**Product**
- A desktop flatbed inkjet printer that puts pictures in edible ink on biscuits, macarons and cakes.

**Who needs it**
- A rental firm lends these printers by the week to small bakeries and caterers. Units get carried, bumped and run by untrained staff, then turned round quickly for the next hire.

**What it must do**
- Print anywhere on a flat A4 sheet (297 x 210 mm) and on round cakes 200 mm across.
- Take goods from flat biscuits to cakes 140 mm tall, up to 5 kg.
- Change from lowest to tallest goods in 15 s, and print an A4 sheet in 5 minutes.
- Keep the heads' height over a flat sheet even within 1 mm.
- Hold at least 100 ml of black ink and 50 ml of each of three colours.
- Print cleanly after an idle weekend, and not leak when the room warms by 10 K.
- Let staff change a print head without tools.

**Limits**
- Bench space 800 wide, 600 deep and 500 mm high, all movement included. Mass 10 kg at most.
- 24 V and at most 75 W, from an adapter with a 5.5 x 2.5 mm barrel plug; no mains inside. USB B to the computer.
- Flour and icing-sugar dust, damp wiping. The surface under the goods is food-contact grade.
- Any gap that can trap a finger stays at 25 mm or more (ISO 13854), or closes with less than 140 N (ISO/TS 15066). A stop key stays within reach in every position.

**Business**
- 100 units a year, at a cost of at most €900 each, with no more than €3,000 of tooling in all.
- The maker is a small machine builder with its own workshop. Foundries, moulders, machinists, sheet-metal firms, printing bureaus, extruders and electronics assemblers are all within reach.

The designer's answer:

**What stays still and what moves**

The heads must cover A4 in plan and 140 mm in height, so I need three axes. The first question is which of them the cake rides on. A table that feeds under the heads makes a simple machine, but it jerks a soft cake, 140 mm tall, at every line. A table that rises must lift 5 kg that nobody will centre, and it tips on a single screw. I keep the table fixed and move the heads.

A portal over the table would be stiffest, but it needs a second column and screw and closes off the loading side. I choose one column on a front rail, with a beam reaching back over the table. The heads shuttle along the beam over A4's short side and the column feeds along the long side, so the overhang stays short.

The travels follow. The feed moves 340 mm. The two heads sit 18 mm apart in that direction, so both reach 322. The scan moves 325 mm, which gives both heads 225 after room for parking, wiping and turning. The lift moves 160 mm.

**Ink and caps ride with the heads**

Tanks on the base would sit up to 160 mm further below the nozzles whenever the lift rises. That is 1.6 kPa of extra suction, far too much for an open nozzle. I hang the tanks on the lift, in front of the column, where they also partly balance the beam. Each bought tank breathes through a chamber that meets the ink 13.5 mm below the nozzles, so the pressure is the same at any lift height and fill.

The caps ride on the lift too. Caps on the base would leave the heads open whenever a tall cake stood in the way. The parking carriage pushes a sled 7 mm up an 18° ramp, which raises two sponge caps by 7 x sin 18° = 2.2 mm. A vent stays open until the last 0.9 mm, so the caps don't press air into the nozzles. A small pump drains them into a cup with a felt in it.

**Holding 2.5 mm over the sheet**

I set the nozzles 2.5 mm above the table at the lowest position. The beam is 20 x 40 profile on edge, with a second moment of area of about 4.8 cm⁴. The 0.2 kg carriage, 300 mm out, bends it by 2 x 300³ / (3 x 69,000 x 48,000) = 0.005 mm. The 8 mm guide rod sags more: 2 x 393³ / (48 x 206,000 x 201) = 0.06 mm. Neither matters.

Angles matter. Two dowels 70 mm apart set the beam on the lift plate, and 0.02 mm of play there becomes 0.1 mm at the far head. The column's foot is milled square. A shim on each table post, picked from 0 to 2 mm, takes out what remains.

The real weak spot is the gantry's wheels. They run inside the rail's channel, and their contact lines are only about 42 mm apart. Each 0.05 mm of slack there is 0.4 mm at the far head, so half the wheels sit on eccentrics that take the slack out.

**Drives, and a finger underneath**

Feed: a NEMA 17 stepper at 1.2 A gives about 0.34 N m. On a 20-tooth pulley of radius 6.37 mm that is 53 N, ample for a 4.6 kg gantry at 80 mm/s and harmless to a finger.

Lift: an 8 mm screw of 2 mm lead, at 15 mm/s, covers 160 mm in 11 s. It holds without current, since its slope of 0.09 lies below normal thread friction. Its force is the danger, as the heads come down on whatever lies on the table. At 0.4 A, for 0.11 N m, a well-greased screw of 46 % efficiency would give 2π x 0.11 x 0.46 / 0.002 = 159 N. The lift's own weight adds 25 N, which makes 184 N, over the 140 N limit. I set the driver to 0.25 A, for 0.07 N m: the same screw then gives 101 + 25 = 126 N, and one at 29 % still lifts with 64 N. A ball bearing at the screw's foot, held both ways, keeps this load off the motor coupling.

Scan: the carriage turns from 800 mm/s within 14.5 mm, which takes 22 m/s², or 4.4 N. The brushed motor and belt give 9 N at peak. A strip encoder reports position. One rod and a folded lip on the rail guide the carriage; a second ground rod would cost more and have to be aligned.

The tray behind the tanks stays 25 mm from the table's edge and 26 mm above the keys. At the left end the moving parts stop 20 mm short of the stop key. That key drops a relay that cuts every drive.

**A hundred a year without moulds**

€3,000 won't buy moulds for some 25 plastic shapes, so those are printed in PETG. The cap sled is printed in resin, because its passages must be airtight. The frame is sawn V-slot profile, whose slots take nuts anywhere and double as wheel tracks. Flat plates, the white acrylic box and the folded tray are laser cut. The table is 5 mm ABS in a food-contact grade, on two cross bearers. Five kilograms on one bearer bends it by 50 x 390³ / (48 x 69,000 x 6,900) = 0.13 mm. Midway between the bearers, 150 mm apart, a 200 mm strip of the ABS sags by 50 x 150³ / (48 x 2,200 x 2,080) = 0.8 mm, which only widens the gap.

I buy the heads with a matching printer board, since developing head electronics for 100 units a year can't pay. My controller follows that board's paper-feed signals and steps the gantry to suit.

**Leads, assembly, service**

Power and USB enter a housing on the base. One loom, with a bight under the rail, takes them to the electronics box on the gantry. A second hangs in a bight behind the tanks and flexes with the lift. The ink tubes are clipped halfway along the scan, which keeps their loop short.

The base is built first. The gantry rolls in from the rail's end, then the electronics go on. The finished lift is lowered into the column with its screw, and the motor closes the top. Last, the gap is gauged at the print field's corners and shimmed. In service the box's hood carries no wires and comes off with two screws. With the carriage pushed clear of the root cover, a head lifts out once its latch is pulled.

**Check**

- Field: met, 322 x 225 mm for both heads. Height: met, 160 mm. The 5 kg load: met, with about 0.9 mm of sag.
- Height change: 11 s, to be tested with full tanks at the lift's 0.25 A, since a stepper pulls less on the run than at standstill. A4 in 5 minutes: to be tested. A pass takes about 0.4 s, so each must advance at least 0.4 mm.
- Gap even within 1 mm: to be tested, because of the wheels and the flatness of the ABS table.
- Ink: met, about 119 ml and 57 ml at the normal fill. Warming by 10 K: met on estimate. It drives out at most 8.5 ml of black or 4 ml of a colour, and the chambers hold 12 and 5.5. Idle weekend: to be tested.
- Head change without tools: met.
- Space: met, 689 x 525 x 431 mm. The box overhangs the rail by 121 mm at the right end. Mass: met, 8.5 kg.
- Power: not shown. The estimate, 3.1 A x 24 V = 74 W at peak, is only 1 W under the limit, so the peak has to be measured, and the drive currents cut if it is higher. Plug, USB and no mains inside: met.
- Fingers: the fixed gaps, feed and scan meet it. The lift is to be tested: on estimate it presses with 101 + 25 = 126 N at most, under the 140 N. The stop key is met.
- Food-contact surface: met. The ABS is of a food-contact grade. Four of the screws in the table's top lie within the print field, where zinc plating would call for a sheet under the goods, so all eight are stainless steel, which costs slightly more. Dust: to be tested, since the lift screw is bare and the rail's channel opens upward. Damp wiping: not shown. The keys' 0.4 mm gaps open onto their board, which needs a membrane or a coating.
- Carrying and bumps: not shown. Nothing locks the feed. Magnets hold the parked carriage with 4 N, but the cap sled pushes back with up to 2 N, so a knock of about 2 N / 0.2 kg = 10 m/s² can free it. Both need a transport lock. The turnround between hires has yet to be timed.
- Cost: not costed. Profile, printed parts and the bought printer board serve it. Tooling: not costed either, but no piece needs a mould.

I accept some trade-offs. There is no height sensor, so the operator sets the height by key. A full stall with the carriage at either end can bend the rail's 1 mm flange, and the gap must then be gauged again. That one I don't accept: the flange must be stiffened to carry the 126 N. The control board has nine sockets, so its plugs need labels. Filling the tanks means moving plugs in the right order. A wrong order lets ink into the air chamber, so this stays open until the plugs are marked and untrained staff have tried them.

Every open point above holds up release, and one test most of all: no printer should go out on hire until the lift's force has been measured.

design.py (build123d, millimetres) builds the pieces and their assembly, and ends with product, the parts list, where each made piece names the folder of its shop programs. Its other words: bodies: what moves as one, the first standing still; joins: how the copies of a body hold; joints: a tree, each at 0 in the pose drawn; stops: copies that meet at the end of a range; couples: gears, screws, belts and cables; followers: pushed along until they touch; springs: their two ends; cables: drawn only; order: each copy with the way it comes from, and how far; show: about six seconds of the product at work; carries: the load of its use; yearly: how many are made in a year; spec: the ratings, loads, sizes and flows of such a product; drives: what moves each axis; tools: tool points with their payload. Part 1 of 4:

FILE: design.py
"""Food flatbed inkjet printer: a gantry on the front rail carries a column, a lift carries the beam, a carriage scans along it."""

import math
from collections import defaultdict, namedtuple
from contextlib import contextmanager

from build123d import *


# ---- V-slot profile, 20 series
CELL = 20
SLOT_VEE, SLOT_MOUTH, SLOT_ROOM, SLOT_FLOOR = 9.2, 6.2, 11, 5.6
SLOT_LIP, SLOT_DEPTH = 1.8, 6.1
CORE_D, CORE_TAP, PROFILE_R = 4.2, 16, 1.5  # the core takes M5
SINGLE = [(0, 0)]
DOUBLE = [(-10, 0), (10, 0)]
C_BEAM = [(-30, -10), (-10, -10), (10, -10), (30, -10), (-30, 10), (30, 10)]
CLEAR = {2.2: 2.5, 2.5: 2.9, 2.9: 3.2, 3: 3.4, 4: 4.5, 5: 5.5}  # clearance holes
SINK = {3: 6.8, 5: 11.3}  # countersinks for ISO 10642
SNUG = 0.01  # a bore lies this much under the bearing or pin that is pressed into it
PILOT = {2.2: 1.85, 2.9: 2.4, 4.2: 3.4}  # pilot holes for tapping screws
CLINCH = 4.2  # hole for an M3 self-clinching nut
WIDE_WASHER_T = 0.8  # ISO 7093 M3
P_CLIP_T, P_CLIP_LEGS, P_CLIP_REACH, WASHER_T = 1.2, 2.6, 8, 1.6  # nylon P-clips, each on a heavy washer where it spans a slot
RED_LOOM, BLACK_LOOM = 10, 8

# ---- Base
RAIL_L, RAIL_W, RAIL_H = 560, 80, 40
RAIL_Y, RAIL_Z, RAIL_TOP = RAIL_W / 2, CELL + RAIL_H / 2, CELL + RAIL_H
END_T, CAP_T = 4, 3
CAP_PEG, CAP_RIBS, CAP_RIB_W, CAP_GRIP = (3.6, 7), 6, 0.8, 0.08  # an end cap's pegs and their crush ribs
FOOT_X, FOOT_L = (-160, 230), 340
FOOT_SCREWS, FOOT_COUNTERBORE, FOOT_SINK = [(-10, 10), (10, 70)], 9, 7  # across and along a foot
POST_X, POST_Y, POST_L = (-170, 240), (130, 320), 72
TABLE_SHIM_T = 1  # on each post; picked from 0 to 2 so that the table lies level with the beam
BEARER_L = POST_Y[1] - POST_Y[0] + CELL
BEARER_Z = CELL + POST_L + TABLE_SHIM_T + CELL / 2
CROSS_Y = (170, POST_Y[1])  # front cross bearer
CROSS_L, TIE_L = POST_X[1] - POST_X[0] - CELL, FOOT_X[1] - FOOT_X[0] - 2 * CELL
TABLE_L, TABLE_W, TABLE_T = 440, 240, 5
TABLE_X, TABLE_Y, TABLE_TOP = sum(POST_X) / 2, sum(POST_Y) / 2, BEARER_Z + CELL / 2 + TABLE_T
TABLE_INNER = 93  # inner screws from the table's middle
BRACKET_L, BRACKET_W, BRACKET_T, BRACKET_HOLE = 20, 17, 3, 11.5
COVER_X, COVER_Y, COVER_L, COVER_W, COVER_T = 177, 51, 52, 16, 1.5  # black strip over the keypad lead's way out
LEAD_SLOT_Y, LEAD_HOLE, LEAD_SLEEVE, RAIL_CLIP = 50, 12, (10, 8), (140, 57)  # the sleeve passes the keypad's plug
INLET_X, INLET_BOX, INLET_WALL, INLET_EARS = 40, (84, 36, 30), 2, 100  # socket housing on the rear tie
INLETS_AT, POWER_CUT, ROCKER_CUT, USB_CUT = (-27, 0, 27), (12, 12), (19, 13), (14.6, 16.2)  # the last is a keystone opening

# ---- Keypad
KEYPAD_X, KEYPAD_L, KEYPAD_T = -250, 68, 3
KEYPAD_FLUTES, KEYPAD_FLUTE_PITCH = 27, 2.4
KEYPAD_SCREWS = [(x, y) for x in (-23, 23) for y in (-30, 30)]
KEY, KEY_H, KEY_PITCH, KEY_ROW = 12, 8, 17.5, 9.5
KEYS = [(-KEY_PITCH, KEY_ROW), (0, KEY_ROW), (KEY_PITCH, KEY_ROW), (KEY_PITCH, -KEY_ROW), (-KEY_PITCH, -KEY_ROW)]  # the first starts the drives, the last is the stop key
KEY_STEM, KEY_TRAVEL, TACT_H, TACT_HEAD = 2.4, 0.25, 7.3, 1.8
PCB_T = 1.6
KEY_BOARD, KEY_BOARD_DROP = (56, 36), 8
KEY_SOCKET = (24, 0)
KEY_BOARD_HOLES = [(-KEY_PITCH / 2, 0), (KEY_PITCH / 2, 0)]

# ---- Guide wheels: mini V wheels inside the channels
WHEEL_D, WHEEL_W, WHEEL_FLAT, WHEEL_HUB, WHEEL_BEARING = 15.2, 8.8, 5.8, 9, 10
WHEEL_TRACK = 28.1
WHEEL_SPACER, ECCENTRIC_BOSS, ECCENTRIC_THROW = 7.5, 7.1, 0.8
SPACER_D, SPACER_BORE, SPACER_NOSE, WHEEL_NOSE, IDLER_NOSE = 10, 5.2, 7, 1, 0.5
WIDE_SPACER_D, SHIM_T = 16, 0.5  # a spacer that stands on a slot spans its vee; a shim keeps a screw's head off a bearing's outer ring
AXLE_WASHER_T, AXLE_NUT_H, AXLE_NUT_RING = 1, 3.2, 1.8  # ISO 7089 and DIN 985, M5
PLATE_T, PLATE_GAP = 6, 2

# ---- Steppers, NEMA 17, and GT2 belts
NEMA, NEMA_L, NEMA_HOLES, NEMA_PILOT, NEMA_SHAFT, NEMA_SHAFT_L = 42.3, 40, 31, 22, 5, 24
NEMA_FRONT, NEMA_REAR, NEMA_CORNER = 8, 9, 4.5
NEMA_POINTS = [(x * NEMA_HOLES / 2, y * NEMA_HOLES / 2) for x in (-1, 1) for y in (-1, 1)]
BELT_PITCH, BELT_W, PULLEY_TEETH = 2, 6, 20
PITCH_R = PULLEY_TEETH * BELT_PITCH / (2 * math.pi)
BELT_BACK, BELT_LAND, BELT_TOOTH = 0.38, 0.25, 0.7
PULLEY_FLANGE, PULLEY_FACE, PULLEY_HUB, PULLEY_SCREW_Z = 16, 7, 7, -8
JAW_L, JAW_T, JAW_SIDE, JAW_HOLE, JAW_PITCH, JAW_POCKET = 20, 5, 4.5, 7.5, 11, 2  # belt jaw

# ---- Feed axis
FEED = (-120, 220)  # at its left end the tray stays 20 short of the stop key
GANTRY_X, GANTRY_Y, GANTRY_Z = (-78, 100), (0, RAIL_W), RAIL_TOP + PLATE_GAP
GANTRY_WHEEL_X = (-68, 44)
FEED_MOTOR_X, FEED_IDLER_X, FEED_BELT_Y, FEED_BELT_Z = 130, -270, 87, 30
FEED_SPACER, FEED_PLATE_T, IDLER_SPACER = 22, 3, 2.5
FEED_PLATE_X, FEED_PLATE_Z, FEED_BOLTS = (-22, 57), (-22, 22), [(28, 0), (48, 0)]
CLAMP_X, CLAMP_L, CLAMP_Y = -109, JAW_L, (81, 99)
HOLDER_STOP, HOLDER_NOSE, HOLDER_TAIL, HOLDER_T = 16, 14, 6, 9  # limit switch holder and hard stop
STOP_SCREW_Z, STOP_SCREW_L, STOP_INSERT = 5, 8, (4, 4)  # an M3 set screw in a heat-set insert
SWITCH_PITCH, SWITCH_T, SWITCH_FREE, SWITCH_PRESS, SWITCH_SIDE = 9.5, 6.4, 8.9, 0.9, -2.5

# ---- Column and lift axis
LIFT = (0, 160)
COLUMN_FACE, COLUMN_L = 58, 318
COLUMN_X, COLUMN_BACK = COLUMN_FACE + RAIL_H / 2, COLUMN_FACE + RAIL_H
COLUMN_Z = GANTRY_Z + PLATE_T
COLUMN_TOP = COLUMN_Z + COLUMN_L
COLUMN_CORES = [(x, y) for x in (-10, 10) for y in (-30, 30)]
MOTOR_PLATE_X, MOTOR_PLATE_T = 41, 5
LEAD_X, LEAD_D, LEAD_PITCH, LEAD_L, LEAD_Z = 61, 8, 2, 296, COLUMN_Z  # Tr8 x 2, from its shoulder
COUPLING_D, COUPLING_L, COUPLING_Z, COUPLING_TURN = 19, 25, 352, -135
BEARING_D, BEARING_W, BEARING_SEAT, BEARING_SCREWS = 16, 5, 5, 23  # 625
JOURNAL_D, JOURNAL_L, CIRCLIP_GROOVE, CIRCLIP_T = 5, 7, 4.8, 0.6  # the screw's turned end, for DIN 471
MOTOR_LEAD_Y, MOTOR_LEAD_NOTCH = (-9, 5), 13  # open way for the motor's lead
KEY_WAY_Z = 207  # holes through which a key reaches the beam's screws
LIFT_PLATE_X, LIFT_PLATE_Z = COLUMN_FACE - PLATE_GAP - PLATE_T, (78, 197)
LIFT_WHEEL_Z, LIFT_NOTCH, LIFT_TONGUE = (86, 177), (22, 186), (44, 95)
NUT_Z, NUT_BLOCK, NUT_BOLTS = 125, (16, 36, 14), 28
NUT_FLANGE, NUT_FLANGE_T, NUT_BARREL, NUT_L, NUT_HOLES = 22, 3.5, 10.2, 15, 16
STRIKER_Z, STRIKER_Y, STRIKER, STRIKER_PILOT = 148, 92, (40, 12, 16), (3.3, 17)

# ---- Electronics box
BOX_X, BOX_Z, BOX_T = (70, 185), (116, 393), 3
BOX_SLOT, BOX_SLOT_AT = (41, 12), (131, 250)
BOX_SCREW_Z = (165, 372)
BOX_MIDDLE = (COLUMN_BACK + BOX_X[1] - BOX_T) / 2
BACK_T, BACK_X = 2, COLUMN_X
LUG, LUG_Z, LUG_TAB, BOX_TAB = 10, (128, 350), 8, 30
CONVERTER, CONVERTER_Z, CONVERTER_HOLES = (51, 62.5, 28), 353, [(0, -19.5), (0, 19.5)]
STANDOFF = 40
CONTROL_BOARD, CONTROL_Z, CONTROL_HOLES = (76, 150), 220, [(x, y) for x in (-34, 34) for y in (-71, 71)]
MAIN_BOARD, MAIN_Z, MAIN_HOLES = (78, 72), 348, [(x, y) for x in (-34, 34) for y in (-32, 32)]
USB_HEADER = (30, 0)
LEAD_WAY_D, LEAD_WAYS = 20, [(125, 135), (125, 303)]  # for grommets that pass the leads' plugs
LOOM_X, LOOM_AT, LOOM_ARM, LOOM_FOOT, LOOM_SCREW = (123, 139), (10, 244), (60, 16, 10), (5, 25), 18  # bracket that anchors the looms
VENT, VENT_PITCH = (3, 24), 8
CONTROL_SOCKETS = {"supply": (20, -66), "lift home": (-32, -21), "beam": (-22, 22), "base": (0, 14), "feed motor": (0, 26),
                   "lift motor": (-20, 68), "lift end": (-3, 68), "engine": (17, 68), "converter": (32, 57)}

# ---- Beam and scan axis
SCAN = (0, 325)
BEAM_X, BEAM_Z, BEAM_Y, BEAM_L = LIFT_PLATE_X - CELL / 2, 177, -16, 400
BEAM_TOP = BEAM_Z + CELL
BEAM_BOLTS, BEAM_SINK = [(y, BEAM_Z + z) for y in (10, 70) for z in (-10, 10)], 0.8
BEAM_DOWEL_Y, DOWEL_D, DOWEL_L = (5, 75), 4, 10  # they set the beam square to the column
DOWEL_SEAT, DOWEL_SLOT_L, DOWEL_DEPTH = DOWEL_D + 0.02, 6, DOWEL_L - PLATE_T + 1  # the beam slips onto them with a hole and a slot
BEAM_CLIP_Y = -7
SCAN_Y, SCAN_Z, SCAN_T, SCAN_BEND = (-10, 418), (146, 194), 1, 1
SCAN_WEB_X = BEAM_X - CELL / 2
SCAN_LOW, SCAN_TOP, SCAN_LIP = 33, 16, 8  # flanges of the folded rail
SCAN_BREAK = 0.25  # on the cut edges that a hand meets: along the lower flange and at the far end
SCAN_BOLT_Y = (88, 180, 270, 362)
SCAN_VENT_Y, SCAN_VENT, SCAN_VENT_X = 320, (3, 60), (-24, -18, -12)
ROD_X, ROD_Z, ROD_D, ROD_SOCKET = 5, 158, 8, 8
SCAN_BELT_X, SCAN_IDLER_Y, SCAN_MOTOR_Y = 21, 24, 400
DC_D, DC_L, DC_BOSS, DC_HOLES, DC_SHAFT, DC_SHAFT_L = 27.7, 47, 10, 16, 2.3, 12  # 395 motor
JAW_WAY_Y, JAW_WAY_D = 200, 6.5  # holes through which a key reaches the belt jaw's screws
BLOCK_W, NEAR_L, FAR_L, BLOCK_H = 16, 20, 15, 11  # rod blocks
NEAR_SCREWS, FAR_SCREWS = [(-3, -14), (8, -14)], [(-3, 11.5), (11, 11.5)]
ROLLER_W, ROLLER_FLANGE, ROLLER_RIM, PIN_D = 8, 15, 0.8, 3
YOKE_W, YOKE_Y, YOKE_H, YOKE_FLOOR = 14, (-16, 4), 8, 0.7
TENSION_D, TENSION_WIRE, TENSION_L = 6, 0.8, 9  # idler spring
STRIP_Z, STRIP_W, STRIP_T = 180, 6, 0.2  # encoder strip
LEAF_T, LEAF_W, LEAF_FOOT, LEAF_BEND, LEAF_Y, LEAF_SCREW, LEAF_FINGER = 0.25, 6, 12, 1.2, -8, 8, (4, 2)
WHITE_X, WHITE_Y, WHITE_T, WHITE_SKIRT, WHITE_BEND = (29, 61), (84, 425), 2, 22, 2
WHITE_BOLT_Y = (150, 330)
WHITE_SPACER = WHITE_X[1] - WHITE_T - LIFT_PLATE_X
ROOT_Y, ROOT_L, ROOT_WALL, ROOT_BOLTS = 41, 76, 2, 39
ROOT_SECTION = [(9.5, 0.5), (9.5, 23), (-32, 23), (-54, 16), (-61, 7), (-61, 0.5)]
ROOT_PORT, ROOT_PORT_AT = (10, 12), (-26, 17)
ROOT_MOUTH, ROOT_REAR_MOUTH = (-22, 16, 11), (-29.5, 37, 13)  # middle, width, height
ROOT_PIP_X, ROOT_PIP_Y = -50, (-24, -3, 18)
ROOT_RIBS, ROOT_RIB_PITCH = 26, 2.2
BEAM_BOARD, BEAM_BOARD_X, BEAM_BOARD_Z, BEAM_BOARD_HOLES = (38, 68), -29, 6, [(0, -29), (0, 4)]
BEAM_SOCKETS = {"loom": (7, -19), "pump": (-9, -19), "scan motor": (13, 0), "data": (-9.3, 30), "head": (9.3, 30)}
CLIP_X, CLIP_Y, CLIP, CLIP_SCREW, CLIP_FOOT, CLIP_PEG = 21, 200, (9, 8, 24), 10, 4.5, 3
TUBE_D, TUBE_PITCH, TUBE_Z = 3.2, 3.6, 203

# ---- Carriage; its origin lies on the rod
PARK_Y, CARRIAGE_W, CARRIAGE_X, CARRIAGE_Z, CARRIAGE_WALL = 44, 68, (-103, -9), (-35.6, 26), 2.5
CARRIAGE_FLOOR, POCKET_X, POCKET_W, POCKET_PITCH = 3, -51.3, 29, 34
BUSH_D, BUSH_L, BUSH_SUNK, BUSH_SCREW, HOUSING_L = 12, 12, 3.4, (-8, 4.6), 18
MAGNET, MAGNET_AT, MAGNET_SUNK = (6, 3), (-3.5, 14), 0.6  # a pair that holds the carriage parked
ARM_L, ARM_TOP, FORK_L = 32, 12.8, 12
SENSOR, SENSOR_HOLES = (8, 12, 11), 22
PRINT_GAP, NOZZLE_X, SNOUT, STAGGER = 2.5, -28, (17, 14), 18  # each head's snout has a lane of its own
CARTRIDGE_TOP, CARTRIDGE_NECK, NECK_X, INLET_HEIGHT = 22, 19, -38, 14
SCALLOP_X, SCALLOP_Z, SCALLOP_W = -23, 18, 16  # finger room beside the cartridges
HEAD_BOARD, HEAD_BOARD_Z, HEAD_BOARD_SCREW = (60, 71), 1.5, 19
CONTACTS, CONTACT_Y, CONTACT_PITCH = (20, 13, 2.2), -16, (5, 8)  # sprung contacts on the head board
HEAD_SOCKETS = {"head": (0, 30), "sensor": (-20, 30)}
HEAD_LINES = ["VHEAD", "GND", "+3V3", "CLOCK", "DATA_BLACK", "DATA_COLOUR", "FIRE", "HEAT", "STRIP_A", "STRIP_B"]
LATCH_X, LATCH_TOP, LATCH_LEG, LATCH_CATCH, LATCH_BARB = (-51, -32), 35, 2, 6, 1.1
LATCH_PRELOAD = 0.5  # each leg stays bent this far under its catch
LID_SCREWS = [(-97, -28), (-97, 28), (-57, -28)]
BAIL_AT, BAIL_W, BAIL_H, BAIL_WIRE, BAIL_SINK = (-93, 16), 13, 22, 2, 6
LID_MOUTH_AT, LID_MOUTH = (-91, -7), (16, 26)

# ---- Tray and service station
FINGER = 25  # least gap that spares a finger, ISO 13854: the tray keeps it to the table's edge and to the keys
TRAY_X, TRAY_Y, TRAY_Z, TRAY_T, TRAY_BEND = (-118, LIFT_PLATE_X), (BEAM_Y - 2, TABLE_Y - TABLE_W / 2 - FINGER), 95, 2, 2
TRAY_SIDE_Y, TRAY_SIDE_H, TRAY_FRONT_H, TRAY_EAR = (-10, TRAY_Y[1]), 30, 99, (86, 14)
TRAY_BOLTS = [(10, 108), (70, 108)]
TRAY_FLOOR = TRAY_Z + TRAY_T
SLED_W, SLED_Y, SLED_Z, SLED_POST = 38, (-40, 24.7), (5.5, 22), (12, 35)
RAMP, SLED_RUN, SLED_PIN_Y, SLED_PIN_Z, SLED_PIN_L = 18, 7, (-27, 21), 8.5, 12
NOZZLE_CAP, CAP_RIM, CAP_H, CAP_SEAT, PAD_T = (16, 13), 2.5, 5, 2.3, 2
GALLERY_Z, DRAIN_D, DRAIN_Y, BARB = 16, 2, -15, (2.8, 6)
AIR_D, AIR_X, AIR_BRANCH, AIR_NOZZLE, AIR_PAD, AIR_SQUEEZE = 1.5, 13, (-5, -19.3), (3, 2), 8, 0.9
FRAME_X, FRAME_Y, FRAME_FLOOR, FRAME_LUG, SLED_PLAY = (-28, 73), (-58, 36), 3, (5, 10, 13), 0.4
FRAME_SCREWS = [(-24, -45), (-24, 5), (30, -48)]
RETURN_D, RETURN_WIRE, RETURN_SEAT, RETURN_X, RETURN_Z = 7.5, 0.45, 2, 2, 11
WIPER, WIPER_BEHIND, WIPER_Z, WIPER_SEAT, WIPER_POST = (13, 15, 1.5), 17, 9.3, 6, 4
PUMP_X, PUMP_Y, PUMP_Z, PUMP_TILT, PUMP_WALL = 52, -6, 24.5, 45, (42, 7, 46)
PUMP_HOLES, PUMP_HEAD, PUMP_MOTOR_L = 48, 32, 37.8
CUP_AT, CUP, CUP_WALL, CUP_SCREWS, CUP_INLET, FELT_T = (-85, 43), (52, 70, 24), 2, [(-18, -41), (0, -41)], (14, 18), 10

# ---- Side wall and ink tanks
WALL_T, WALL_Y, WALL_TOP, WALL_SCREWS = 3, 85, (200, 205), [(0, 112), (70, 112)]
TANK_Z, HOUSING_D, HOUSING_H, HOUSING_R, HOUSING_WALL, DECK_T, DRAFT = 97, 82, 94, 14, 2.2, 3, 1
WINDOW_Z, WINDOW_H, WINDOW_BEVEL = 52, 53, 2
TANK_D, TANK_H, TANK_Y, TANK_SEAT, TANK_WALL, TANK_LID, TANK_R, HOUSING_BACK = 68, 88, -44, 3, 1.8, 2.5, 4.5, 1.6
NECK_D, NECK_BORE, NECK_H, NECK_Y, INK_LEVEL = 13, 9, 8, -16, 66
OUTLET_Y, DIP_D, DIP_Z, ELBOW_Z, ELBOW_L = 23, 4, 2.8, 7, 10
BREATHER_Y, BREATHER_D, BREATHER_BORE, BREATHER_PITCH = 3, 8, 5, 11  # the breather, and a blind seat for its plug
PARTITION_Y, PARTITION_Z, PARTITION_T = (9, -4), (7, 76), 1.6  # between ink and air chamber
LEVEL_MARKS, LEVEL_ARROW, DECK_RIBS = (27, 49, 72), 6, 14
FIX_Z, TONGUE, TONGUE_Z, SIDE_TONGUE_Y = (32, 72), (8, 11, 12), 88, -11
HINGE_Y, HINGE_Z, HINGE_R, HINGE_PIN, PLINTH_WALL = -24, 12, 4, 2, 5
LID_FRONT, LID_R, LID_WALL, LID_OPEN = -79, 12, 2, 96
Unit = namedtuple("Unit", "x width tanks tank_w window lid_x lid_w plinth_w screws tongues")
BLACK = Unit(-76, 90, (0,), 50, 41, 6, 68, 43, (-14, 14), (-36, 36))
COLOUR = Unit(29, 118, (-29, 0, 29), 27, 23, -1, 107, 80, (-29, 29), (-50,))

ADD, CUT = Mode.ADD, Mode.SUBTRACT
X, Y, Z = Vector(1, 0, 0), Vector(0, 1, 0), Vector(0, 0, 1)
Bore = namedtuple("Bore", "at way d depth tap sink ream", defaults=(False, 0, False))


# ======== Features

def about(middle, size):
    return middle - size / 2, middle + size / 2


def block(x, y, z, mode=ADD):
    """A box between the limits x, y and z."""
    with Locations((sum(x) / 2, sum(y) / 2, sum(z) / 2)):
        Box(abs(x[1] - x[0]), abs(y[1] - y[0]), abs(z[1] - z[0]), mode=mode)


def peg(at, way, d, length, mode=ADD):
    """A cylinder from a point along a direction."""
    with Locations(Plane(at, z_dir=way)):
        Cylinder(d / 2, length, align=(Align.CENTER, Align.CENTER, Align.MIN), mode=mode)


def bore(holes):
    """Plain, tapped, reamed and countersunk holes."""
    for hole in holes:
        peg(hole.at, hole.way, hole.d, hole.depth, CUT)
        if hole.sink:
            with Locations(Plane(hole.at, z_dir=hole.way)):
                Cone(hole.sink / 2, hole.d / 2, (hole.sink - hole.d) / 2, align=(Align.CENTER, Align.CENTER, Align.MIN), mode=CUT)


def prism(plane, corners, length, mode=ADD):
    """A polygon on a plane, extruded along the plane's normal."""
    with BuildSketch(plane) as outline:
        Polygon(*corners, align=None)
    extrude(outline.sketch, length, dir=plane.z_dir, mode=mode)


def turned(corners, mode=ADD):
    """A polygon of (radius, z), revolved about z."""
    with BuildSketch(Plane.XZ) as half:
        Polygon(*corners, align=None)
    revolve(half.sketch, Axis.Z, mode=mode)


def hexagon(across_flats, z, mode=ADD):
    with BuildSketch(Plane.XY.offset(z[0])) as outline:
        RegularPolygon(across_flats / 2, 6, major_radius=False)
    extrude(outline.sketch, z[1] - z[0], mode=mode)


def countersunk(at, way, d, depth):
    return Bore(at, way, CLEAR[d], depth, sink=SINK[d])


def tapped(at, way, d, depth):
    return Bore(at, way, d, depth, tap=True)


# ======== Profiles

def profile_section(cells):
    """V-slot section of 20 mm cells: a slot in each free side, a void between neighbours, a core hole in each."""
    face = CELL / 2
    half = [(face, SLOT_VEE / 2), (face - (SLOT_VEE - SLOT_MOUTH) / 2, SLOT_MOUTH / 2), (face - SLOT_LIP, SLOT_MOUTH / 2), (face - SLOT_LIP, SLOT_ROOM / 2),
            (face - SLOT_DEPTH + (SLOT_ROOM - SLOT_FLOOR) / 2, SLOT_ROOM / 2), (face - SLOT_DEPTH, SLOT_FLOOR / 2)]
    slot = half + [(u, -v) for u, v in reversed(half)]
    neck = face - SLOT_ROOM / 2 - SLOT_LIP
    with BuildSketch() as section:
        with Locations(*cells):
            Rectangle(CELL, CELL)
        fillet([v for v in section.vertices() if sum(abs(v.X - x) < CELL and abs(v.Y - y) < CELL for x, y in cells) == 1], PROFILE_R)
        for x, y in cells:
            for angle, (dx, dy) in zip((0, 90, 180, 270), ((CELL, 0), (0, CELL), (-CELL, 0), (0, -CELL))):
                if (x + dx, y + dy) not in cells:
                    with Locations(Location((x, y), angle)):
                        Polygon(*slot, align=None, mode=CUT)
                elif angle < 180:
                    void = []
                    for side in (1, -1):
                        inner = any((a - side * dy, b + side * dx) in cells for a, b in ((x, y), (x + dx, y + dy)))
                        quarter = [(SLOT_DEPTH, SLOT_FLOOR / 2), (neck, SLOT_DEPTH + SLOT_FLOOR / 2 - neck)] + [(neck, face - SLOT_LIP)] * (not inner)
                        void += [(side * u, side * v) for u, v in quarter + [(-u, v) for u, v in reversed(quarter)]]
                    with Locations(Location((x + dx / 2, y + dy / 2), angle)):
                        Polygon(*void, align=None, mode=CUT)
        with Locations(*cells):
            Circle(CORE_D / 2, mode=CUT)
    return section.sketch


def profile(cells, length, holes=()):
    with BuildPart() as bar:
        extrude(profile_section(cells), length, dir=Z)
        bore(holes)
    return bar.part


def end_taps(cells, length, ends=(0, 1)):
    return [tapped((x, y, end * length), -Z if end else Z, 5, CORE_TAP) for x, y in cells for end in ends]


RAIL_CORES = [C_BEAM[0], C_BEAM[3]]
RAIL_HOLES = end_taps(RAIL_CORES, RAIL_L) + [Bore((LEAD_SLOT_Y - RAIL_Y, -CELL, COVER_X + RAIL_L / 2), Y, LEAD_HOLE, CELL)]
COLUMN_HOLES = end_taps([(y, -x) for x, y in COLUMN_CORES], COLUMN_L) + [Bore((y - RAIL_Y, -CELL, KEY_WAY_Z - COLUMN_Z), Y, CLEAR[5], RAIL_H) for y, _ in BEAM_BOLTS[::2]]
FOOT_BOLTS = FOOT_SCREWS + [(x, y) for x, _ in DOUBLE for y in POST_Y]  # either foot fits either side
FOOT_HOLES = [Bore((x, -CELL / 2, y), Y, d, depth) for x, y in FOOT_BOLTS for d, depth in ((FOOT_COUNTERBORE, FOOT_SINK), (CLEAR[5], CELL))]
POST_HOLES = end_taps(SINGLE, POST_L)
BEARER_HOLES = [Bore((0, CELL / 2, z), -Y, CLEAR[5], CELL) for z in (CELL / 2, BEARER_L - CELL / 2)]
BEAM_HOLES = end_taps(DOUBLE, BEAM_L, ends=(0,)) + [Bore((0, CELL / 2, y - BEAM_Y), -Y, 12, CELL) for y in about(RAIL_Y, WHEEL_TRACK)]  # room for the wheels' nuts
DOWEL_HOLE_AT, DOWEL_SLOT_AT = [y - BEAM_Y for y in BEAM_DOWEL_Y]


def make_rail():
    return profile(C_BEAM, RAIL_L, RAIL_HOLES)


def make_column():
    """Its foot is faced square, since it sets the beam's lean over the table."""
    return profile(C_BEAM, COLUMN_L, COLUMN_HOLES)


def make_foot():
    return profile(DOUBLE, FOOT_L, FOOT_HOLES)


def make_post():
    return profile(SINGLE, POST_L, POST_HOLES)


def make_bearer():
    return profile(SINGLE, BEARER_L, BEARER_HOLES)


def make_cross_bearer():
    return profile(SINGLE, CROSS_L)


def make_rear_tie():
    return profile(SINGLE, TIE_L)


def make_beam():
    """The near dowel's hole places it; the far dowel's slot runs along it, and only keeps it level."""
    with BuildPart() as beam:
        add(profile(DOUBLE, BEAM_L, BEAM_HOLES))
        with BuildSketch(Plane.XZ.offset(-CELL / 2)):
            with Locations((0, DOWEL_HOLE_AT)):
                Circle(DOWEL_SEAT / 2)
            with Locations((0, DOWEL_SLOT_AT)):
                SlotOverall(DOWEL_SLOT_L, DOWEL_SEAT, rotation=90)
        extrude(amount=DOWEL_DEPTH, mode=CUT)
    return beam.part


# ======== Base

TABLE_CORNERS = [(x - TABLE_X, y - TABLE_Y) for x in POST_X for y in POST_Y]
TABLE_INSIDE = [(x, y - TABLE_Y) for x in (-TABLE_INNER, TABLE_INNER) for y in CROSS_Y]
TABLE_HOLES = [countersunk((x, y, TABLE_T), -Z, 5, TABLE_T) for x, y in TABLE_CORNERS + TABLE_INSIDE]


def make_table():
    with BuildPart() as table:
        with BuildSketch():
            RectangleRounded(TABLE_L, TABLE_W, 2)
        extrude(amount=TABLE_T)
        bore(TABLE_HOLES)
    return table.part


def make_table_shim():
    with BuildPart() as shim:
        with BuildSketch():
            RectangleRounded(CELL, CELL, PROFILE_R)
            Circle(CLEAR[5] / 2, mode=CUT)
        extrude(amount=TABLE_SHIM_T)
    return shim.part


def make_end_plate():
    with BuildPart() as plate:
        with BuildSketch():
            RectangleRounded(RAIL_W, RAIL_H, PROFILE_R)
        extrude(amount=END_T)
        bore([countersunk((x, y, END_T), -Z, 5, END_T) for x, y in RAIL_CORES])
    return plate.part


def make_lead_cover():
    """A self-adhesive rubber strip on the channel's floor."""
    with BuildPart() as cover:
        with BuildSketch():
            RectangleRounded(COVER_L, COVER_W, 0.5)
        extrude(amount=COVER_T)
    return cover.part


def make_socket_housing():
    """Holds the supply's socket, the switch and the USB socket on the fixed base; its panel faces the rear."""
    (width, depth, height), back = INLET_BOX, CELL / 2
    with BuildPart() as hood:
        block(about(0, width), (back - depth, back), (0, height))
        fillet(hood.edges().filter_by(Axis.Y).group_by(Axis.Z)[-1], 3)
        block(about(0, INLET_EARS + 14), about(0, CELL), (0, BRACKET_T))
        block(about(0, width - 2 * INLET_WALL), (back - depth, back - INLET_WALL), (0, height - INLET_WALL), CUT)
        for x, (w, h) in zip(INLETS_AT, (POWER_CUT, ROCKER_CUT, USB_CUT)):
            block(about(x, w), (0, back), about(height / 2, h), CUT)
        bore([Bore((x, 0, 0), Z, CLEAR[5], BRACKET_T) for x in about(0, INLET_EARS)])
    return hood.part


def make_keypad_plate():
    with BuildPart() as plate:
        with BuildSketch():
            RectangleRounded(KEYPAD_L, RAIL_W, 1)
            with Locations(*KEYS):
                Rectangle(KEY + 0.8, KEY + 0.8, mode=CUT)
            with Locations(*KEYPAD_SCREWS):
                Circle(CLEAR[5] / 2, mode=CUT)
            with Locations((0, -RAIL_W / 2)):  # fluted front edge
                with GridLocations(KEYPAD_FLUTE_PITCH, 0, KEYPAD_FLUTES, 1):
                    Rectangle(0.8, 0.8, rotation=45, mode=CUT)
        extrude(amount=KEYPAD_T)
        for x, y in KEY_BOARD_HOLES:  # bosses and ribs that back the board
            peg((x, y, 0), -Z, 6, KEY_BOARD_DROP)
            block(about(x, 3), about(y, KEY_BOARD[1] - 4), (-KEY_BOARD_DROP, 0))
            peg((x, y, -KEY_BOARD_DROP), Z, PILOT[2.2], KEY_BOARD_DROP + 1, CUT)
    return plate.part


def make_key():
    with BuildPart() as key:
        with BuildSketch():
            RectangleRounded(KEY, KEY, 1)
        extrude(amount=KEY_H)
        chamfer(key.edges().group_by(Axis.Z)[-1], 0.5)
        ear = [(KEY / 2 + 1.2, 0), (KEY / 2 + 1.2, 1), (KEY / 2, 2.2)]
        prism(Plane.YZ.offset(-3), ear + [(-y, z) for y, z in reversed(ear)], 6)  # ears that keep it under the plate
        block(about(0, KEY_STEM), about(0, KEY_STEM), (0, TACT_HEAD), CUT)
    return key.part


def board(size, holes, d):
    with BuildPart() as bare:
        with BuildSketch():
            Rectangle(*size)
            with Locations(*holes):
                Circle(d / 2, mode=CUT)
        extrude(amount=PCB_T)
    return bare.part


def make_keypad_board():
    return board(KEY_BOARD, KEY_BOARD_HOLES, 2.7)


# ======== Feed axis

def wheel_holes(points, top):
    """Axle holes: the first of each pair is plain, the second takes an eccentric's boss."""
    return [Bore((u, v, top), -Z, 5.3, PLATE_T) if k % 2 == 0 else Bore((u - ECCENTRIC_THROW, v, top), -Z, ECCENTRIC_BOSS + 0.1, PLATE_T) for k, (u, v) in enumerate(points)]


# The gantry plate's origin lies under the lead screw. Plain axles stand in front, eccentrics behind.
GANTRY_WHEELS = [(x - LEAD_X, y) for x in GANTRY_WHEEL_X for y in about(0, WHEEL_TRACK)]
CLAMP_BOLTS = [(x - LEAD_X, FEED_BELT_Y + JAW_HOLE - RAIL_Y) for x in about(CLAMP_X, JAW_PITCH)]
GANTRY_SUNK = [countersunk((COLUMN_X - LEAD_X + x, y, 0), Z, 5, PLATE_T) for x, y in COLUMN_CORES]
GANTRY_HOLES = wheel_holes(GANTRY_WHEELS, PLATE_T) + [Bore((x, y, PLATE_T), -Z, CLEAR[3], PLATE_T) for x, y in CLAMP_BOLTS]
GANTRY_HOLES += [tapped((0, y, PLATE_T), -Z, 3, PLATE_T) for y in about(0, BEARING_SCREWS)]
GANTRY_SEAT = Bore((0, 0, PLATE_T), -Z, BEARING_D - SNUG, BEARING_SEAT)
GANTRY_LEAD_IN = Bore((0, 0, PLATE_T), -Z, BEARING_D - 3, PLATE_T, sink=BEARING_D + 0.8)


def make_gantry_plate():
    left, right, tail = GANTRY_X[0] - LEAD_X, GANTRY_X[1] - LEAD_X, CLAMP_X - CLAMP_L / 2 - LEAD_X
    front, back = GANTRY_Y[0] - RAIL_Y, GANTRY_Y[1] - RAIL_Y
    near, far = CLAMP_Y[0] + 1 - RAIL_Y, CLAMP_Y[1] + 1 - RAIL_Y
    with BuildPart() as plate:
        with BuildSketch() as outline:
            Polygon((left, front), (right, front), (right, back), (left + 50, back), (left + 30, far), (tail, far), (tail, near), (left, near), align=None)
            fillet(outline.vertices(), 3)
        extrude(amount=PLATE_T)
        bore(GANTRY_HOLES + GANTRY_SUNK + [GANTRY_LEAD_IN, GANTRY_SEAT])
    return plate.part


def spacer(d, length, nose=0):
    """A turned sleeve for M5; a nose bears on a bearing's inner ring only."""
    with BuildPart() as sleeve:
        peg((0, 0, 0), Z, d, length - nose)
        if nose:
            peg((0, 0, 0), Z, SPACER_NOSE, length)
        peg((0, 0, 0), Z, SPACER_BORE, length, CUT)
    return sleeve.part


def make_motor_spacer():
    return spacer(WIDE_SPACER_D, FEED_SPACER)


def make_wheel_spacer():
    return spacer(SPACER_D, WHEEL_SPACER, WHEEL_NOSE)


def make_idler_spacer():
    return spacer(WIDE_SPACER_D, IDLER_SPACER, IDLER_NOSE)


def make_cover_spacer():
    return spacer(WIDE_SPACER_D, WHITE_SPACER)


def make_feed_motor_plate():
    with BuildPart() as plate:
        with BuildSketch():
            with Locations((sum(FEED_PLATE_X) / 2, sum(FEED_PLATE_Z) / 2)):
                RectangleRounded(FEED_PLATE_X[1] - FEED_PLATE_X[0], FEED_PLATE_Z[1] - FEED_PLATE_Z[0], 3)
            Circle(NEMA_PILOT / 2 + 0.15, mode=CUT)
            with Locations(*NEMA_POINTS):
                Circle(CLEAR[3] / 2, mode=CUT)
            with Locations(*FEED_BOLTS):
                Circle(CLEAR[5] / 2, mode=CUT)
        extrude(amount=FEED_PLATE_T)
    return plate.part


CLAMP_H = GANTRY_Z - FEED_BELT_Z - PITCH_R - BELT_BACK


def make_belt_clamp():
    """Hangs from the gantry's tail; its sole lies on the belt's back, and its ends meet the limit switches."""
    with BuildPart() as clamp:
        block(about(0, CLAMP_L), (CLAMP_Y[0] - FEED_BELT_Y, CLAMP_Y[1] - FEED_BELT_Y), (0, CLAMP_H))
        chamfer(clamp.edges().filter_by(Axis.Z), 1)
        bore([Bore((x, JAW_HOLE, 0), Z, CLEAR[3], CLAMP_H) for x in about(0, JAW_PITCH)])
    return clamp.part


def make_belt_jaw():
    """Screwed up against a clamp's sole; the ribs in its groove bite between the teeth of the belt's two ends."""
    groove = BELT_BACK + BELT_LAND + BELT_TOOTH
    with BuildPart() as jaw:
        block(about(0, JAW_L), (-JAW_SIDE, JAW_HOLE + 4), (-JAW_T, 0))
        block(about(0, JAW_L), about(0, BELT_W + 0.4), (-groove, 0), CUT)
        for k in range(-4, 5):
            block(about(k * BELT_PITCH, 0.6), about(0, BELT_W + 0.4), (-groove, 0.4 - groove))
        bore([Bore((x, JAW_HOLE, 0), -Z, CLEAR[3], JAW_T) for x in about(0, JAW_PITCH)])
        with BuildSketch(Plane.XY.offset(-JAW_T)):  # pockets for M3 lock nuts or screw heads
            with Locations(*[(x, JAW_HOLE) for x in about(0, JAW_PITCH)]):
                RegularPolygon(2.9, 6, major_radius=False)
        extrude(amount=JAW_POCKET, mode=CUT)
    return jaw.part


SWITCH_X = HOLDER_STOP + SWITCH_PRESS - SWITCH_FREE


def make_switch_holder():
    """A set screw in its nose is the hard stop; it is set to meet the striker 0.4 after the switch has clicked."""
    with BuildPart() as holder:
        block((-HOLDER_TAIL, HOLDER_NOSE), about(0, CELL), (0, HOLDER_T))
        chamfer(holder.edges().filter_by(Axis.Z), 1)
        bore([countersunk((0, 0, HOLDER_T), -Z, 5, HOLDER_T)] + [Bore((SWITCH_X, y, 0), Z, PILOT[2.2], HOLDER_T) for y in about(0, SWITCH_PITCH)])
        bore([Bore((HOLDER_NOSE, 0, STOP_SCREW_Z), -X, d, depth) for d, depth in (STOP_INSERT, (CLEAR[3], STOP_SCREW_L))])
    return holder.part


# ======== Lift axis

MOTOR_PLATE_HOLES = [countersunk((x, y, 0), Z, 3, MOTOR_PLATE_T) for x, y in NEMA_POINTS]


def make_lift_motor_plate():
    with BuildPart() as plate:
        with BuildSketch():
            with Locations(((MOTOR_PLATE_X + COLUMN_BACK) / 2 - LEAD_X, 0)):
                RectangleRounded(COLUMN_BACK - MOTOR_PLATE_X, RAIL_W, 1)
            Circle(NEMA_PILOT / 2 + 0.15, mode=CUT)
            with Locations(*[(COLUMN_X - LEAD_X + x, y) for x, y in COLUMN_CORES]):
                Circle(CLEAR[5] / 2, mode=CUT)
            with Locations((COLUMN_BACK - LEAD_X, sum(MOTOR_LEAD_Y) / 2)):
                RectangleRounded(2 * MOTOR_LEAD_NOTCH, MOTOR_LEAD_Y[1] - MOTOR_LEAD_Y[0], 4, mode=CUT)
        extrude(amount=MOTOR_PLATE_T)
        bore(MOTOR_PLATE_HOLES)
    return plate.part


# The lift plate lies with x across the column, y up from the nut, and z toward the column.
LIFT_WHEELS = [(u, z - NUT_Z) for z in LIFT_WHEEL_Z for u in about(0, WHEEL_TRACK)]
STRIKER_SCREWS = [(STRIKER_Y - RAIL_Y, z - NUT_Z) for z in about(STRIKER_Z, 8)]
LIFT_PLATE_HOLES = (
    [hole._replace(at=(u, v - ECCENTRIC_THROW * (k % 2), PLATE_T)) for k, (hole, (u, v)) in enumerate(zip(wheel_holes(LIFT_WHEELS, PLATE_T), LIFT_WHEELS))]
    + [Bore((y - RAIL_Y, z - NUT_Z, PLATE_T), -Z, CLEAR[5], PLATE_T, sink=SINK[5] + 2 * BEAM_SINK) for y, z in BEAM_BOLTS]
    + [Bore((y - RAIL_Y, BEAM_Z - NUT_Z, PLATE_T), -Z, DOWEL_D, PLATE_T, ream=True) for y in BEAM_DOWEL_Y]
    + [tapped((y - RAIL_Y, z - NUT_Z, PLATE_T), -Z, 4, PLATE_T) for y, z in TRAY_BOLTS]
    + [Bore((u, NUT_BLOCK[2] / 2, PLATE_T), -Z, CLEAR[4], PLATE_T) for u in about(0, NUT_BOLTS)]
    + [Bore((u, v, PLATE_T), -Z, CLEAR[4], PLATE_T) for u, v in STRIKER_SCREWS])


def make_lift_plate():
    low, high, notch = LIFT_PLATE_Z[0] - NUT_Z, LIFT_PLATE_Z[1] - NUT_Z, LIFT_NOTCH[1] - NUT_Z
    side, mouth, reach = RAIL_W / 2, LIFT_NOTCH[0] / 2, STRIKER_Y + STRIKER[1] / 2 - RAIL_Y
    tab, tongue, shoulder = about(STRIKER_Z - NUT_Z, STRIKER[2] + 4), LIFT_TONGUE[0] / 2, LIFT_TONGUE[1] - NUT_Z
    with BuildPart() as plate:
        with BuildSketch() as outline:
            Polygon((-side, shoulder), (-tongue, low), (tongue, low), (side, shoulder), (side, tab[0]), (reach, tab[0]), (reach, tab[1]), (side, tab[1]), (side, high),
                    (mouth, high), (mouth, notch), (-mouth, notch), (-mouth, high), (-side, high), align=None)
            fillet(outline.vertices(), 3)
            with Locations((0, -2)):  # window for the nut's flange and barrel
                RectangleRounded(NUT_FLANGE, 8, 2, mode=CUT)
            with Locations((0, 5)):
                SlotOverall(NUT_L + 1, 6, rotation=90, mode=CUT)
        extrude(amount=PLATE_T)
        bore(LIFT_PLATE_HOLES)
    return plate.part


NUT_FACE = LIFT_PLATE_X + PLATE_T - LEAD_X
NUT_SLOT = NUT_BARREL + 0.2
NUT_BLOCK_DOWN = [tapped((0, y, NUT_BLOCK[2]), -Z, 3, NUT_BLOCK[2]) for y in about(0, NUT_HOLES)]
NUT_BLOCK_ACROSS = [tapped((NUT_FACE, y, NUT_BLOCK[2] / 2), X, 4, NUT_BLOCK[0]) for y in about(0, NUT_BOLTS)]


def make_nut_block():
    with BuildPart() as nut_block:
        with BuildSketch() as outline:
            with Locations((NUT_FACE + NUT_BLOCK[0] / 2, 0)):
                Rectangle(*NUT_BLOCK[:2])
            with Locations((NUT_FACE, 0)):
                SlotCenterToCenter(-2 * NUT_FACE, NUT_SLOT, mode=CUT)
            fillet([v for v in outline.vertices() if abs(v.X) > 1], 0.5)
        extrude(amount=NUT_BLOCK[2])
        bore(NUT_BLOCK_DOWN + NUT_BLOCK_ACROSS)
    return nut_block.part


STRIKER_HOLES = [tapped((0, 0, v + NUT_Z - STRIKER_Z), X, 4, 12) for _, v in STRIKER_SCREWS]


def make_striker():
    """Reaches round the column's back to the lift's two limit switches, and takes the screw's stall force at their holders."""
    with BuildPart() as striker:
        block((0, STRIKER[0]), about(0, STRIKER[1]), about(0, STRIKER[2]))
        bore(STRIKER_HOLES + [Bore(hole.at, X, *STRIKER_PILOT) for hole in STRIKER_HOLES])
    return striker.part


# ======== Electronics box. Front and back lie with x along the rail and y up, from the box's middle line and foot.

BOX_H, BOX_INSIDE = BOX_Z[1] - BOX_Z[0], BOX_X[1] - BOX_T - COLUMN_BACK
BOX_SCREW_X, LUG_X = COLUMN_BACK - CELL / 2, BOX_X[1] - BOX_T - LUG / 2
HOLDER_Z = (STRIKER_Z - STRIKER[2] / 2 + LIFT[0] - HOLDER_STOP, STRIKER_Z + STRIKER[2] / 2 + LIFT[1] + HOLDER_STOP)
STANDOFFS = [(BOX_MIDDLE + x, z + y) for holes, z in ((CONTROL_HOLES, CONTROL_Z), (MAIN_HOLES, MAIN_Z)) for x, y in holes]
CONVERTER_SCREWS = [(BOX_MIDDLE + x, CONVERTER_Z + y) for x, y in CONVERTER_HOLES]
BOARD_Y = RAIL_W - STANDOFF


def on_box(points):
    return Locations(*[(x - BOX_MIDDLE, z - BOX_Z[0]) for x, z in points])


def make_box_front():
    with BuildPart() as front:
        with BuildSketch():
            with on_box([(sum(BOX_X) / 2, sum(BOX_Z) / 2)]):
                Rectangle(BOX_X[1] - BOX_X[0], BOX_H)
            with on_box([BOX_SLOT_AT]):
                SlotOverall(*BOX_SLOT, mode=CUT)
            with on_box([(BOX_SCREW_X, z) for z in BOX_SCREW_Z]):
                Circle(CLEAR[5] / 2, mode=CUT)
        extrude(amount=BOX_T)
    return front.part


def make_box_side():
    """x runs back from the front panel, y up from the foot."""
    with BuildPart() as side:
        with BuildSketch():
            Rectangle(RAIL_W, BOX_H - 1, align=(Align.MIN, Align.MIN))
            with Locations((RAIL_W / 2, 0), (RAIL_W / 2, BOX_H - 1)):  # notches for the tabs of top, bottom and lugs
                Rectangle(BOX_TAB + 0.2, 2 * BOX_T, mode=CUT)
            with Locations(*[(RAIL_W, z - BOX_Z[0]) for z in LUG_Z]):
                Rectangle(2 * LUG, LUG_TAB + 0.2, mode=CUT)
            with Locations((RAIL_W / 2, BOX_H - 24)):  # outlet vents
                with GridLocations(VENT_PITCH, 0, 7, 1):
                    SlotOverall(VENT[1], VENT[0], rotation=90, mode=CUT)
        extrude(amount=BOX_T)
    return side.part


def make_box_top():
    with BuildPart() as top:
        block(about(0, BOX_INSIDE), about(0, RAIL_W), (0, BOX_T))
        block((0, BOX_INSIDE / 2 + BOX_T), about(0, BOX_TAB), (0, BOX_T))
        with BuildSketch():  # notch for the lift motor's lead
            with Locations((-BOX_INSIDE / 2, MOTOR_LEAD_Y[0] + 2)):
                RectangleRounded(2 * MOTOR_LEAD_NOTCH, CELL, 4)
        extrude(amount=BOX_T, mode=CUT)
    return top.part


def make_box_bottom():
    with BuildPart() as bottom:
        with BuildSketch():
            Rectangle(BOX_INSIDE, RAIL_W)
            with Locations((BOX_INSIDE / 2, 0)):
                Rectangle(2 * BOX_T, BOX_TAB)
            with GridLocations(VENT_PITCH, VENT[1] + 8, 8, 2):  # inlet vents
                SlotOverall(VENT[1], VENT[0], rotation=90, mode=CUT)
        extrude(amount=BOX_T)
    return bottom.part


LUG_HOLES = [tapped((0, 0, 0), Z, 3, LUG)]


def make_box_lug():
    with BuildPart() as lug:
        block(about(0, LUG), about(0, 1.6 * LUG), (0, LUG))
        block((0, LUG / 2 + BOX_T), about(0, LUG_TAB), (0, LUG))
        bore(LUG_HOLES)
    return lug.part


BACK_HOLES = [(CLEAR[5], [(BOX_SCREW_X, z) for z in BOX_SCREW_Z + HOLDER_Z]), (CLEAR[3], STANDOFFS + CONVERTER_SCREWS),
              (CLEAR[3], [(LUG_X, z) for z in LUG_Z]), (LEAD_WAY_D, LEAD_WAYS)]


def make_box_back():
    with BuildPart() as back:
        with BuildSketch():
            with on_box([((BACK_X + BOX_X[1]) / 2, sum(BOX_Z) / 2 - 0.5)]):
                RectangleRounded(BOX_X[1] - BACK_X, BOX_H - 1, 1)
            for d, points in BACK_HOLES:
                with on_box(points):
                    Circle(d / 2, mode=CUT)
        extrude(amount=BACK_T)
    return back.part


LOOM_SCREW_X = (LOOM_X[0] - BLACK_LOOM / 2 - P_CLIP_REACH, LOOM_X[1] + RED_LOOM / 2 + P_CLIP_REACH)


def make_loom_bracket():
    """Carries a P-clip for each loom just inside the box's slot; its key sits in the column's slot. The origin lies on the column's back."""
    (length, width, thick), (foot, drop) = LOOM_ARM, LOOM_FOOT
    with BuildPart() as loom_bracket:
        prism(Plane.XZ.offset(-width / 2), [(0, 0), (length, 0), (length, -thick), (foot + 2, -thick), (foot, -thick - 2), (foot, -drop), (0, -drop)], width)
        prism(Plane.XY.offset(-thick), [(0, -4.3), (0, 4.3), (-1.4, 2.9), (-1.4, -2.9)], thick)
        bore([Bore((0, 0, -LOOM_SCREW), X, CLEAR[5], foot)] + [Bore((x - COLUMN_BACK, 0, 0), -Z, PILOT[4.2], thick) for x in LOOM_SCREW_X])
    return loom_bracket.part


def make_control_board():
    return board(CONTROL_BOARD, CONTROL_HOLES, 3.2)

# ======== Scan axis

def folded(plane, path, t, r, length):
    """Sheet of thickness t along a path of outer corners, the metal to its left, with inner radius r."""
    points = [Vector(p) for p in path]
    left = [Z.cross((b - a).normalized()) for a, b in zip(points, points[1:])]
    inside = [p + (a + b) * t / (1 + a.dot(b)) for p, a, b in zip(points, left[:1] + left, left + left[-1:])]
    with BuildSketch(plane) as section:
        Polygon(*[(p.X, p.Y) for p in points + inside[::-1]], align=None)
        for corners, radius in ((points[1:-1], r + t), (inside[1:-1], r)):
            fillet([v for v in section.vertices() if any((Vector(v) - p).length < 1e-6 for p in corners)], radius)
    extrude(section.sketch, length, dir=plane.z_dir)


# The scan rail's origin is the outer corner of web and lower flange, at the rail's near end.
SCAN_L, SCAN_H = SCAN_Y[1] - SCAN_Y[0], SCAN_Z[1] - SCAN_Z[0]
STOP_Y = (PARK_Y - CARRIAGE_W / 2 + SCAN[0], PARK_Y + CARRIAGE_W / 2 + SCAN[1])
BLOCK_SCREWS = [(ROD_X + x, stop + y) for stop, screws in zip(STOP_Y, (NEAR_SCREWS, FAR_SCREWS)) for x, y in screws]
SCAN_WEB_HOLES = [(y - SCAN_Y[0], z - SCAN_Z[0], d) for y, z, d in (
    *[(y, BEAM_Z - CELL / 2, CLEAR[5]) for y in SCAN_BOLT_Y], (SCAN_MOTOR_Y, ROD_Z, DC_BOSS + 0.2), *[(y, ROD_Z, CLEAR[2.5]) for y in about(SCAN_MOTOR_Y, DC_HOLES)])]
SCAN_LOW_HOLES = [(x - SCAN_WEB_X, y - SCAN_Y[0], CLEAR[2.9]) for x, y in BLOCK_SCREWS]
SCAN_LOW_HOLES += [(SCAN_BELT_X - JAW_HOLE - SCAN_WEB_X, y - SCAN_Y[0], JAW_WAY_D) for y in about(JAW_WAY_Y, JAW_PITCH)]
SCAN_TOP_HOLES = [(CLIP_X - SCAN_WEB_X, CLIP_Y + y - SCAN_Y[0], d) for y, d in ((0, CLIP_PEG + 0.3), (CLIP_SCREW, CLINCH))]


def make_scan_rail():
    with BuildPart() as rail:
        folded(Plane.XZ.offset(-SCAN_L), [(-SCAN_LOW, 0), (0, 0), (0, SCAN_H), (-SCAN_TOP, SCAN_H), (-SCAN_TOP, SCAN_H - SCAN_LIP)], SCAN_T, SCAN_BEND, SCAN_L)
        far_end = [edge for edge in rail.edges().group_by(Axis.Y)[-1] if edge.length > SCAN_T + 0.1]
        chamfer(far_end, SCAN_BREAK)
        chamfer(rail.edges().filter_by(Axis.Y).group_by(Axis.X)[0], SCAN_BREAK)
        bore([Bore((0, y, z), -X, d, SCAN_T) for y, z, d in SCAN_WEB_HOLES] + [Bore((x, y, 0), Z, d, SCAN_T) for x, y, d in SCAN_LOW_HOLES])
        bore([Bore((x, y, SCAN_H), -Z, d, SCAN_T) for x, y, d in SCAN_TOP_HOLES])
        with BuildSketch():
            with Locations(*[(x, SCAN_VENT_Y - SCAN_Y[0]) for x in SCAN_VENT_X]):
                SlotOverall(SCAN_VENT[1], SCAN_VENT[0], rotation=90)
        extrude(amount=SCAN_T, mode=CUT)
    return rail.part


ROD_L = STOP_Y[1] - STOP_Y[0] + 2 * ROD_SOCKET - 0.5


def make_guide_rod():
    with BuildPart() as rod:
        peg((0, 0, 0), Z, ROD_D, ROD_L)
        chamfer(rod.edges().filter_by(GeomType.CIRCLE), 0.3)
    return rod.part


# The rod blocks' origins lie on the rod, in the faces that stop the carriage.
BELT_DX, STRIP_DZ, SOLE = SCAN_BELT_X - ROD_X, STRIP_Z - ROD_Z, SCAN_Z[0] + SCAN_T - ROD_Z
SPRING_FLOOR = TENSION_L - NEAR_L
LEAF_X = BELT_DX - 0.5 - LEAF_W / 2
NEAR_SOCKET, FAR_SOCKET = [Bore((0, 0, 0), way, ROD_D, ROD_SOCKET, sink=ROD_D + 1.2, ream=True) for way in (-Y, Y)]


def magnet_pocket(face, way):
    return Bore((MAGNET_AT[0], face, MAGNET_AT[1]), way, MAGNET[0] + 0.2, MAGNET[1] + MAGNET_SUNK)


def make_near_block():
    """Holds the rod, the idler's draw screw with its spring, the strip's leaf and one parking magnet."""
    with BuildPart() as near:
        block(about(0, BLOCK_W), (-NEAR_L, 0), (SOLE, BLOCK_H))
        block((0, SCAN_WEB_X - SCAN_T - SCAN_BEND - ROD_X), (-NEAR_L, SPRING_FLOOR + 4), (SOLE, BLOCK_H))
        block(about(MAGNET_AT[0], 9), (-7, 0), (BLOCK_H, MAGNET_AT[1] + 5))
        bore([NEAR_SOCKET, magnet_pocket(0, -Y), Bore((BELT_DX, -NEAR_L, 0), Y, TENSION_D + 2, TENSION_L), Bore((BELT_DX, -NEAR_L, 0), Y, CLEAR[2.9], NEAR_L)])
        bore([Bore((x, y, SOLE), Z, PILOT[2.9], 10) for x, y in NEAR_SCREWS] + [Bore((LEAF_X, LEAF_Y - LEAF_SCREW, BLOCK_H), -Z, PILOT[2.2], 7)])
    return near.part


def make_far_block():
    """Holds the rod, and the strip's far end under a screw."""
    y = FAR_SCREWS[0][1]
    with BuildPart() as far:
        block(about(0, BLOCK_W), (0, FAR_L), (SOLE, BLOCK_H))
        block((BLOCK_W / 2, BELT_DX + 6), (ROD_SOCKET, FAR_L), (SOLE, BLOCK_H))
        block((BELT_DX + STRIP_T / 2, BELT_DX + 6), (ROD_SOCKET, FAR_L), (BLOCK_H, STRIP_DZ + STRIP_W / 2))
        bore([FAR_SOCKET, Bore((BELT_DX, y, STRIP_DZ), X, PILOT[2.2], 6)] + [Bore((x, y, SOLE), Z, PILOT[2.9], 10) for x, y in FAR_SCREWS])
    return far.part


LEAF_H = STRIP_DZ - BLOCK_H + LEAF_FINGER[1] / 2


def make_strip_spring():
    """A leaf whose finger hooks the encoder strip and keeps it taut."""
    with BuildPart() as leaf:
        folded(Plane.YZ.offset(-LEAF_W / 2), [(-LEAF_FOOT, 0), (0, 0), (0, LEAF_H)], LEAF_T, LEAF_BEND, LEAF_W)
        block((LEAF_W / 2, LEAF_W / 2 + LEAF_FINGER[0]), (-LEAF_T, 0), (LEAF_H - LEAF_FINGER[1], LEAF_H))
        peg((0, -LEAF_SCREW, 0), Z, CLEAR[2.2], LEAF_T, CUT)
    return leaf.part


def make_idler_yoke():
    """The pin's hole is blind, and the scan rail's web shuts its mouth."""
    with BuildPart() as yoke:
        block(about(0, YOKE_W), YOKE_Y, about(0, YOKE_H))
        block(about(0, ROLLER_W + 0.6), (-ROLLER_FLANGE / 2 - 1, YOKE_Y[1]), about(0, YOKE_H), CUT)
        bore([Bore((YOKE_FLOOR - YOKE_W / 2, 0, 0), X, PIN_D - SNUG, YOKE_W), Bore((0, YOKE_Y[0], 0), Y, PILOT[2.9], -YOKE_Y[0])])
    return yoke.part


ROLLER_D, ROLLER_BORE = round(2 * (PITCH_R - BELT_LAND - BELT_TOOTH), 1), PIN_D + 0.1


def make_scan_idler():
    """Runs on its pin in food-grade grease, NSF H1."""
    with BuildPart() as roller:
        peg((0, 0, 0), Z, ROLLER_FLANGE, ROLLER_W)
        turned([(ROLLER_D / 2, ROLLER_RIM), (ROLLER_FLANGE, ROLLER_RIM), (ROLLER_FLANGE, ROLLER_W - ROLLER_RIM), (ROLLER_D / 2, ROLLER_W - ROLLER_RIM)], CUT)
        peg((0, 0, 0), Z, ROLLER_BORE, ROLLER_W, CUT)
    return roller.part


def coil(d, wire, length):
    with BuildPart() as spring:
        peg((0, 0, 0), Z, d, length)
        peg((0, 0, 0), Z, d - 2 * wire, length, CUT)
    return spring.part


def make_idler_spring():
    return coil(TENSION_D, TENSION_WIRE, TENSION_L)


WHITE_W, WHITE_L = WHITE_X[1] - WHITE_X[0], WHITE_Y[1] - WHITE_Y[0]
WHITE_HOLES = [(y - WHITE_Y[0], -WHITE_T - CELL / 2) for y in WHITE_BOLT_Y]


def make_beam_cover():
    """Roof and skirt over the beam; the scan motor's lead runs in the slot under the roof. The origin is the outer corner at the near end."""
    with BuildPart() as cover:
        folded(Plane.XZ.offset(-WHITE_L), [(0, -WHITE_SKIRT), (0, 0), (-WHITE_W, 0)], WHITE_T, WHITE_BEND, WHITE_L)
        bore([Bore((0, y, z), -X, CLEAR[5], WHITE_T) for y, z in WHITE_HOLES])
    return cover.part
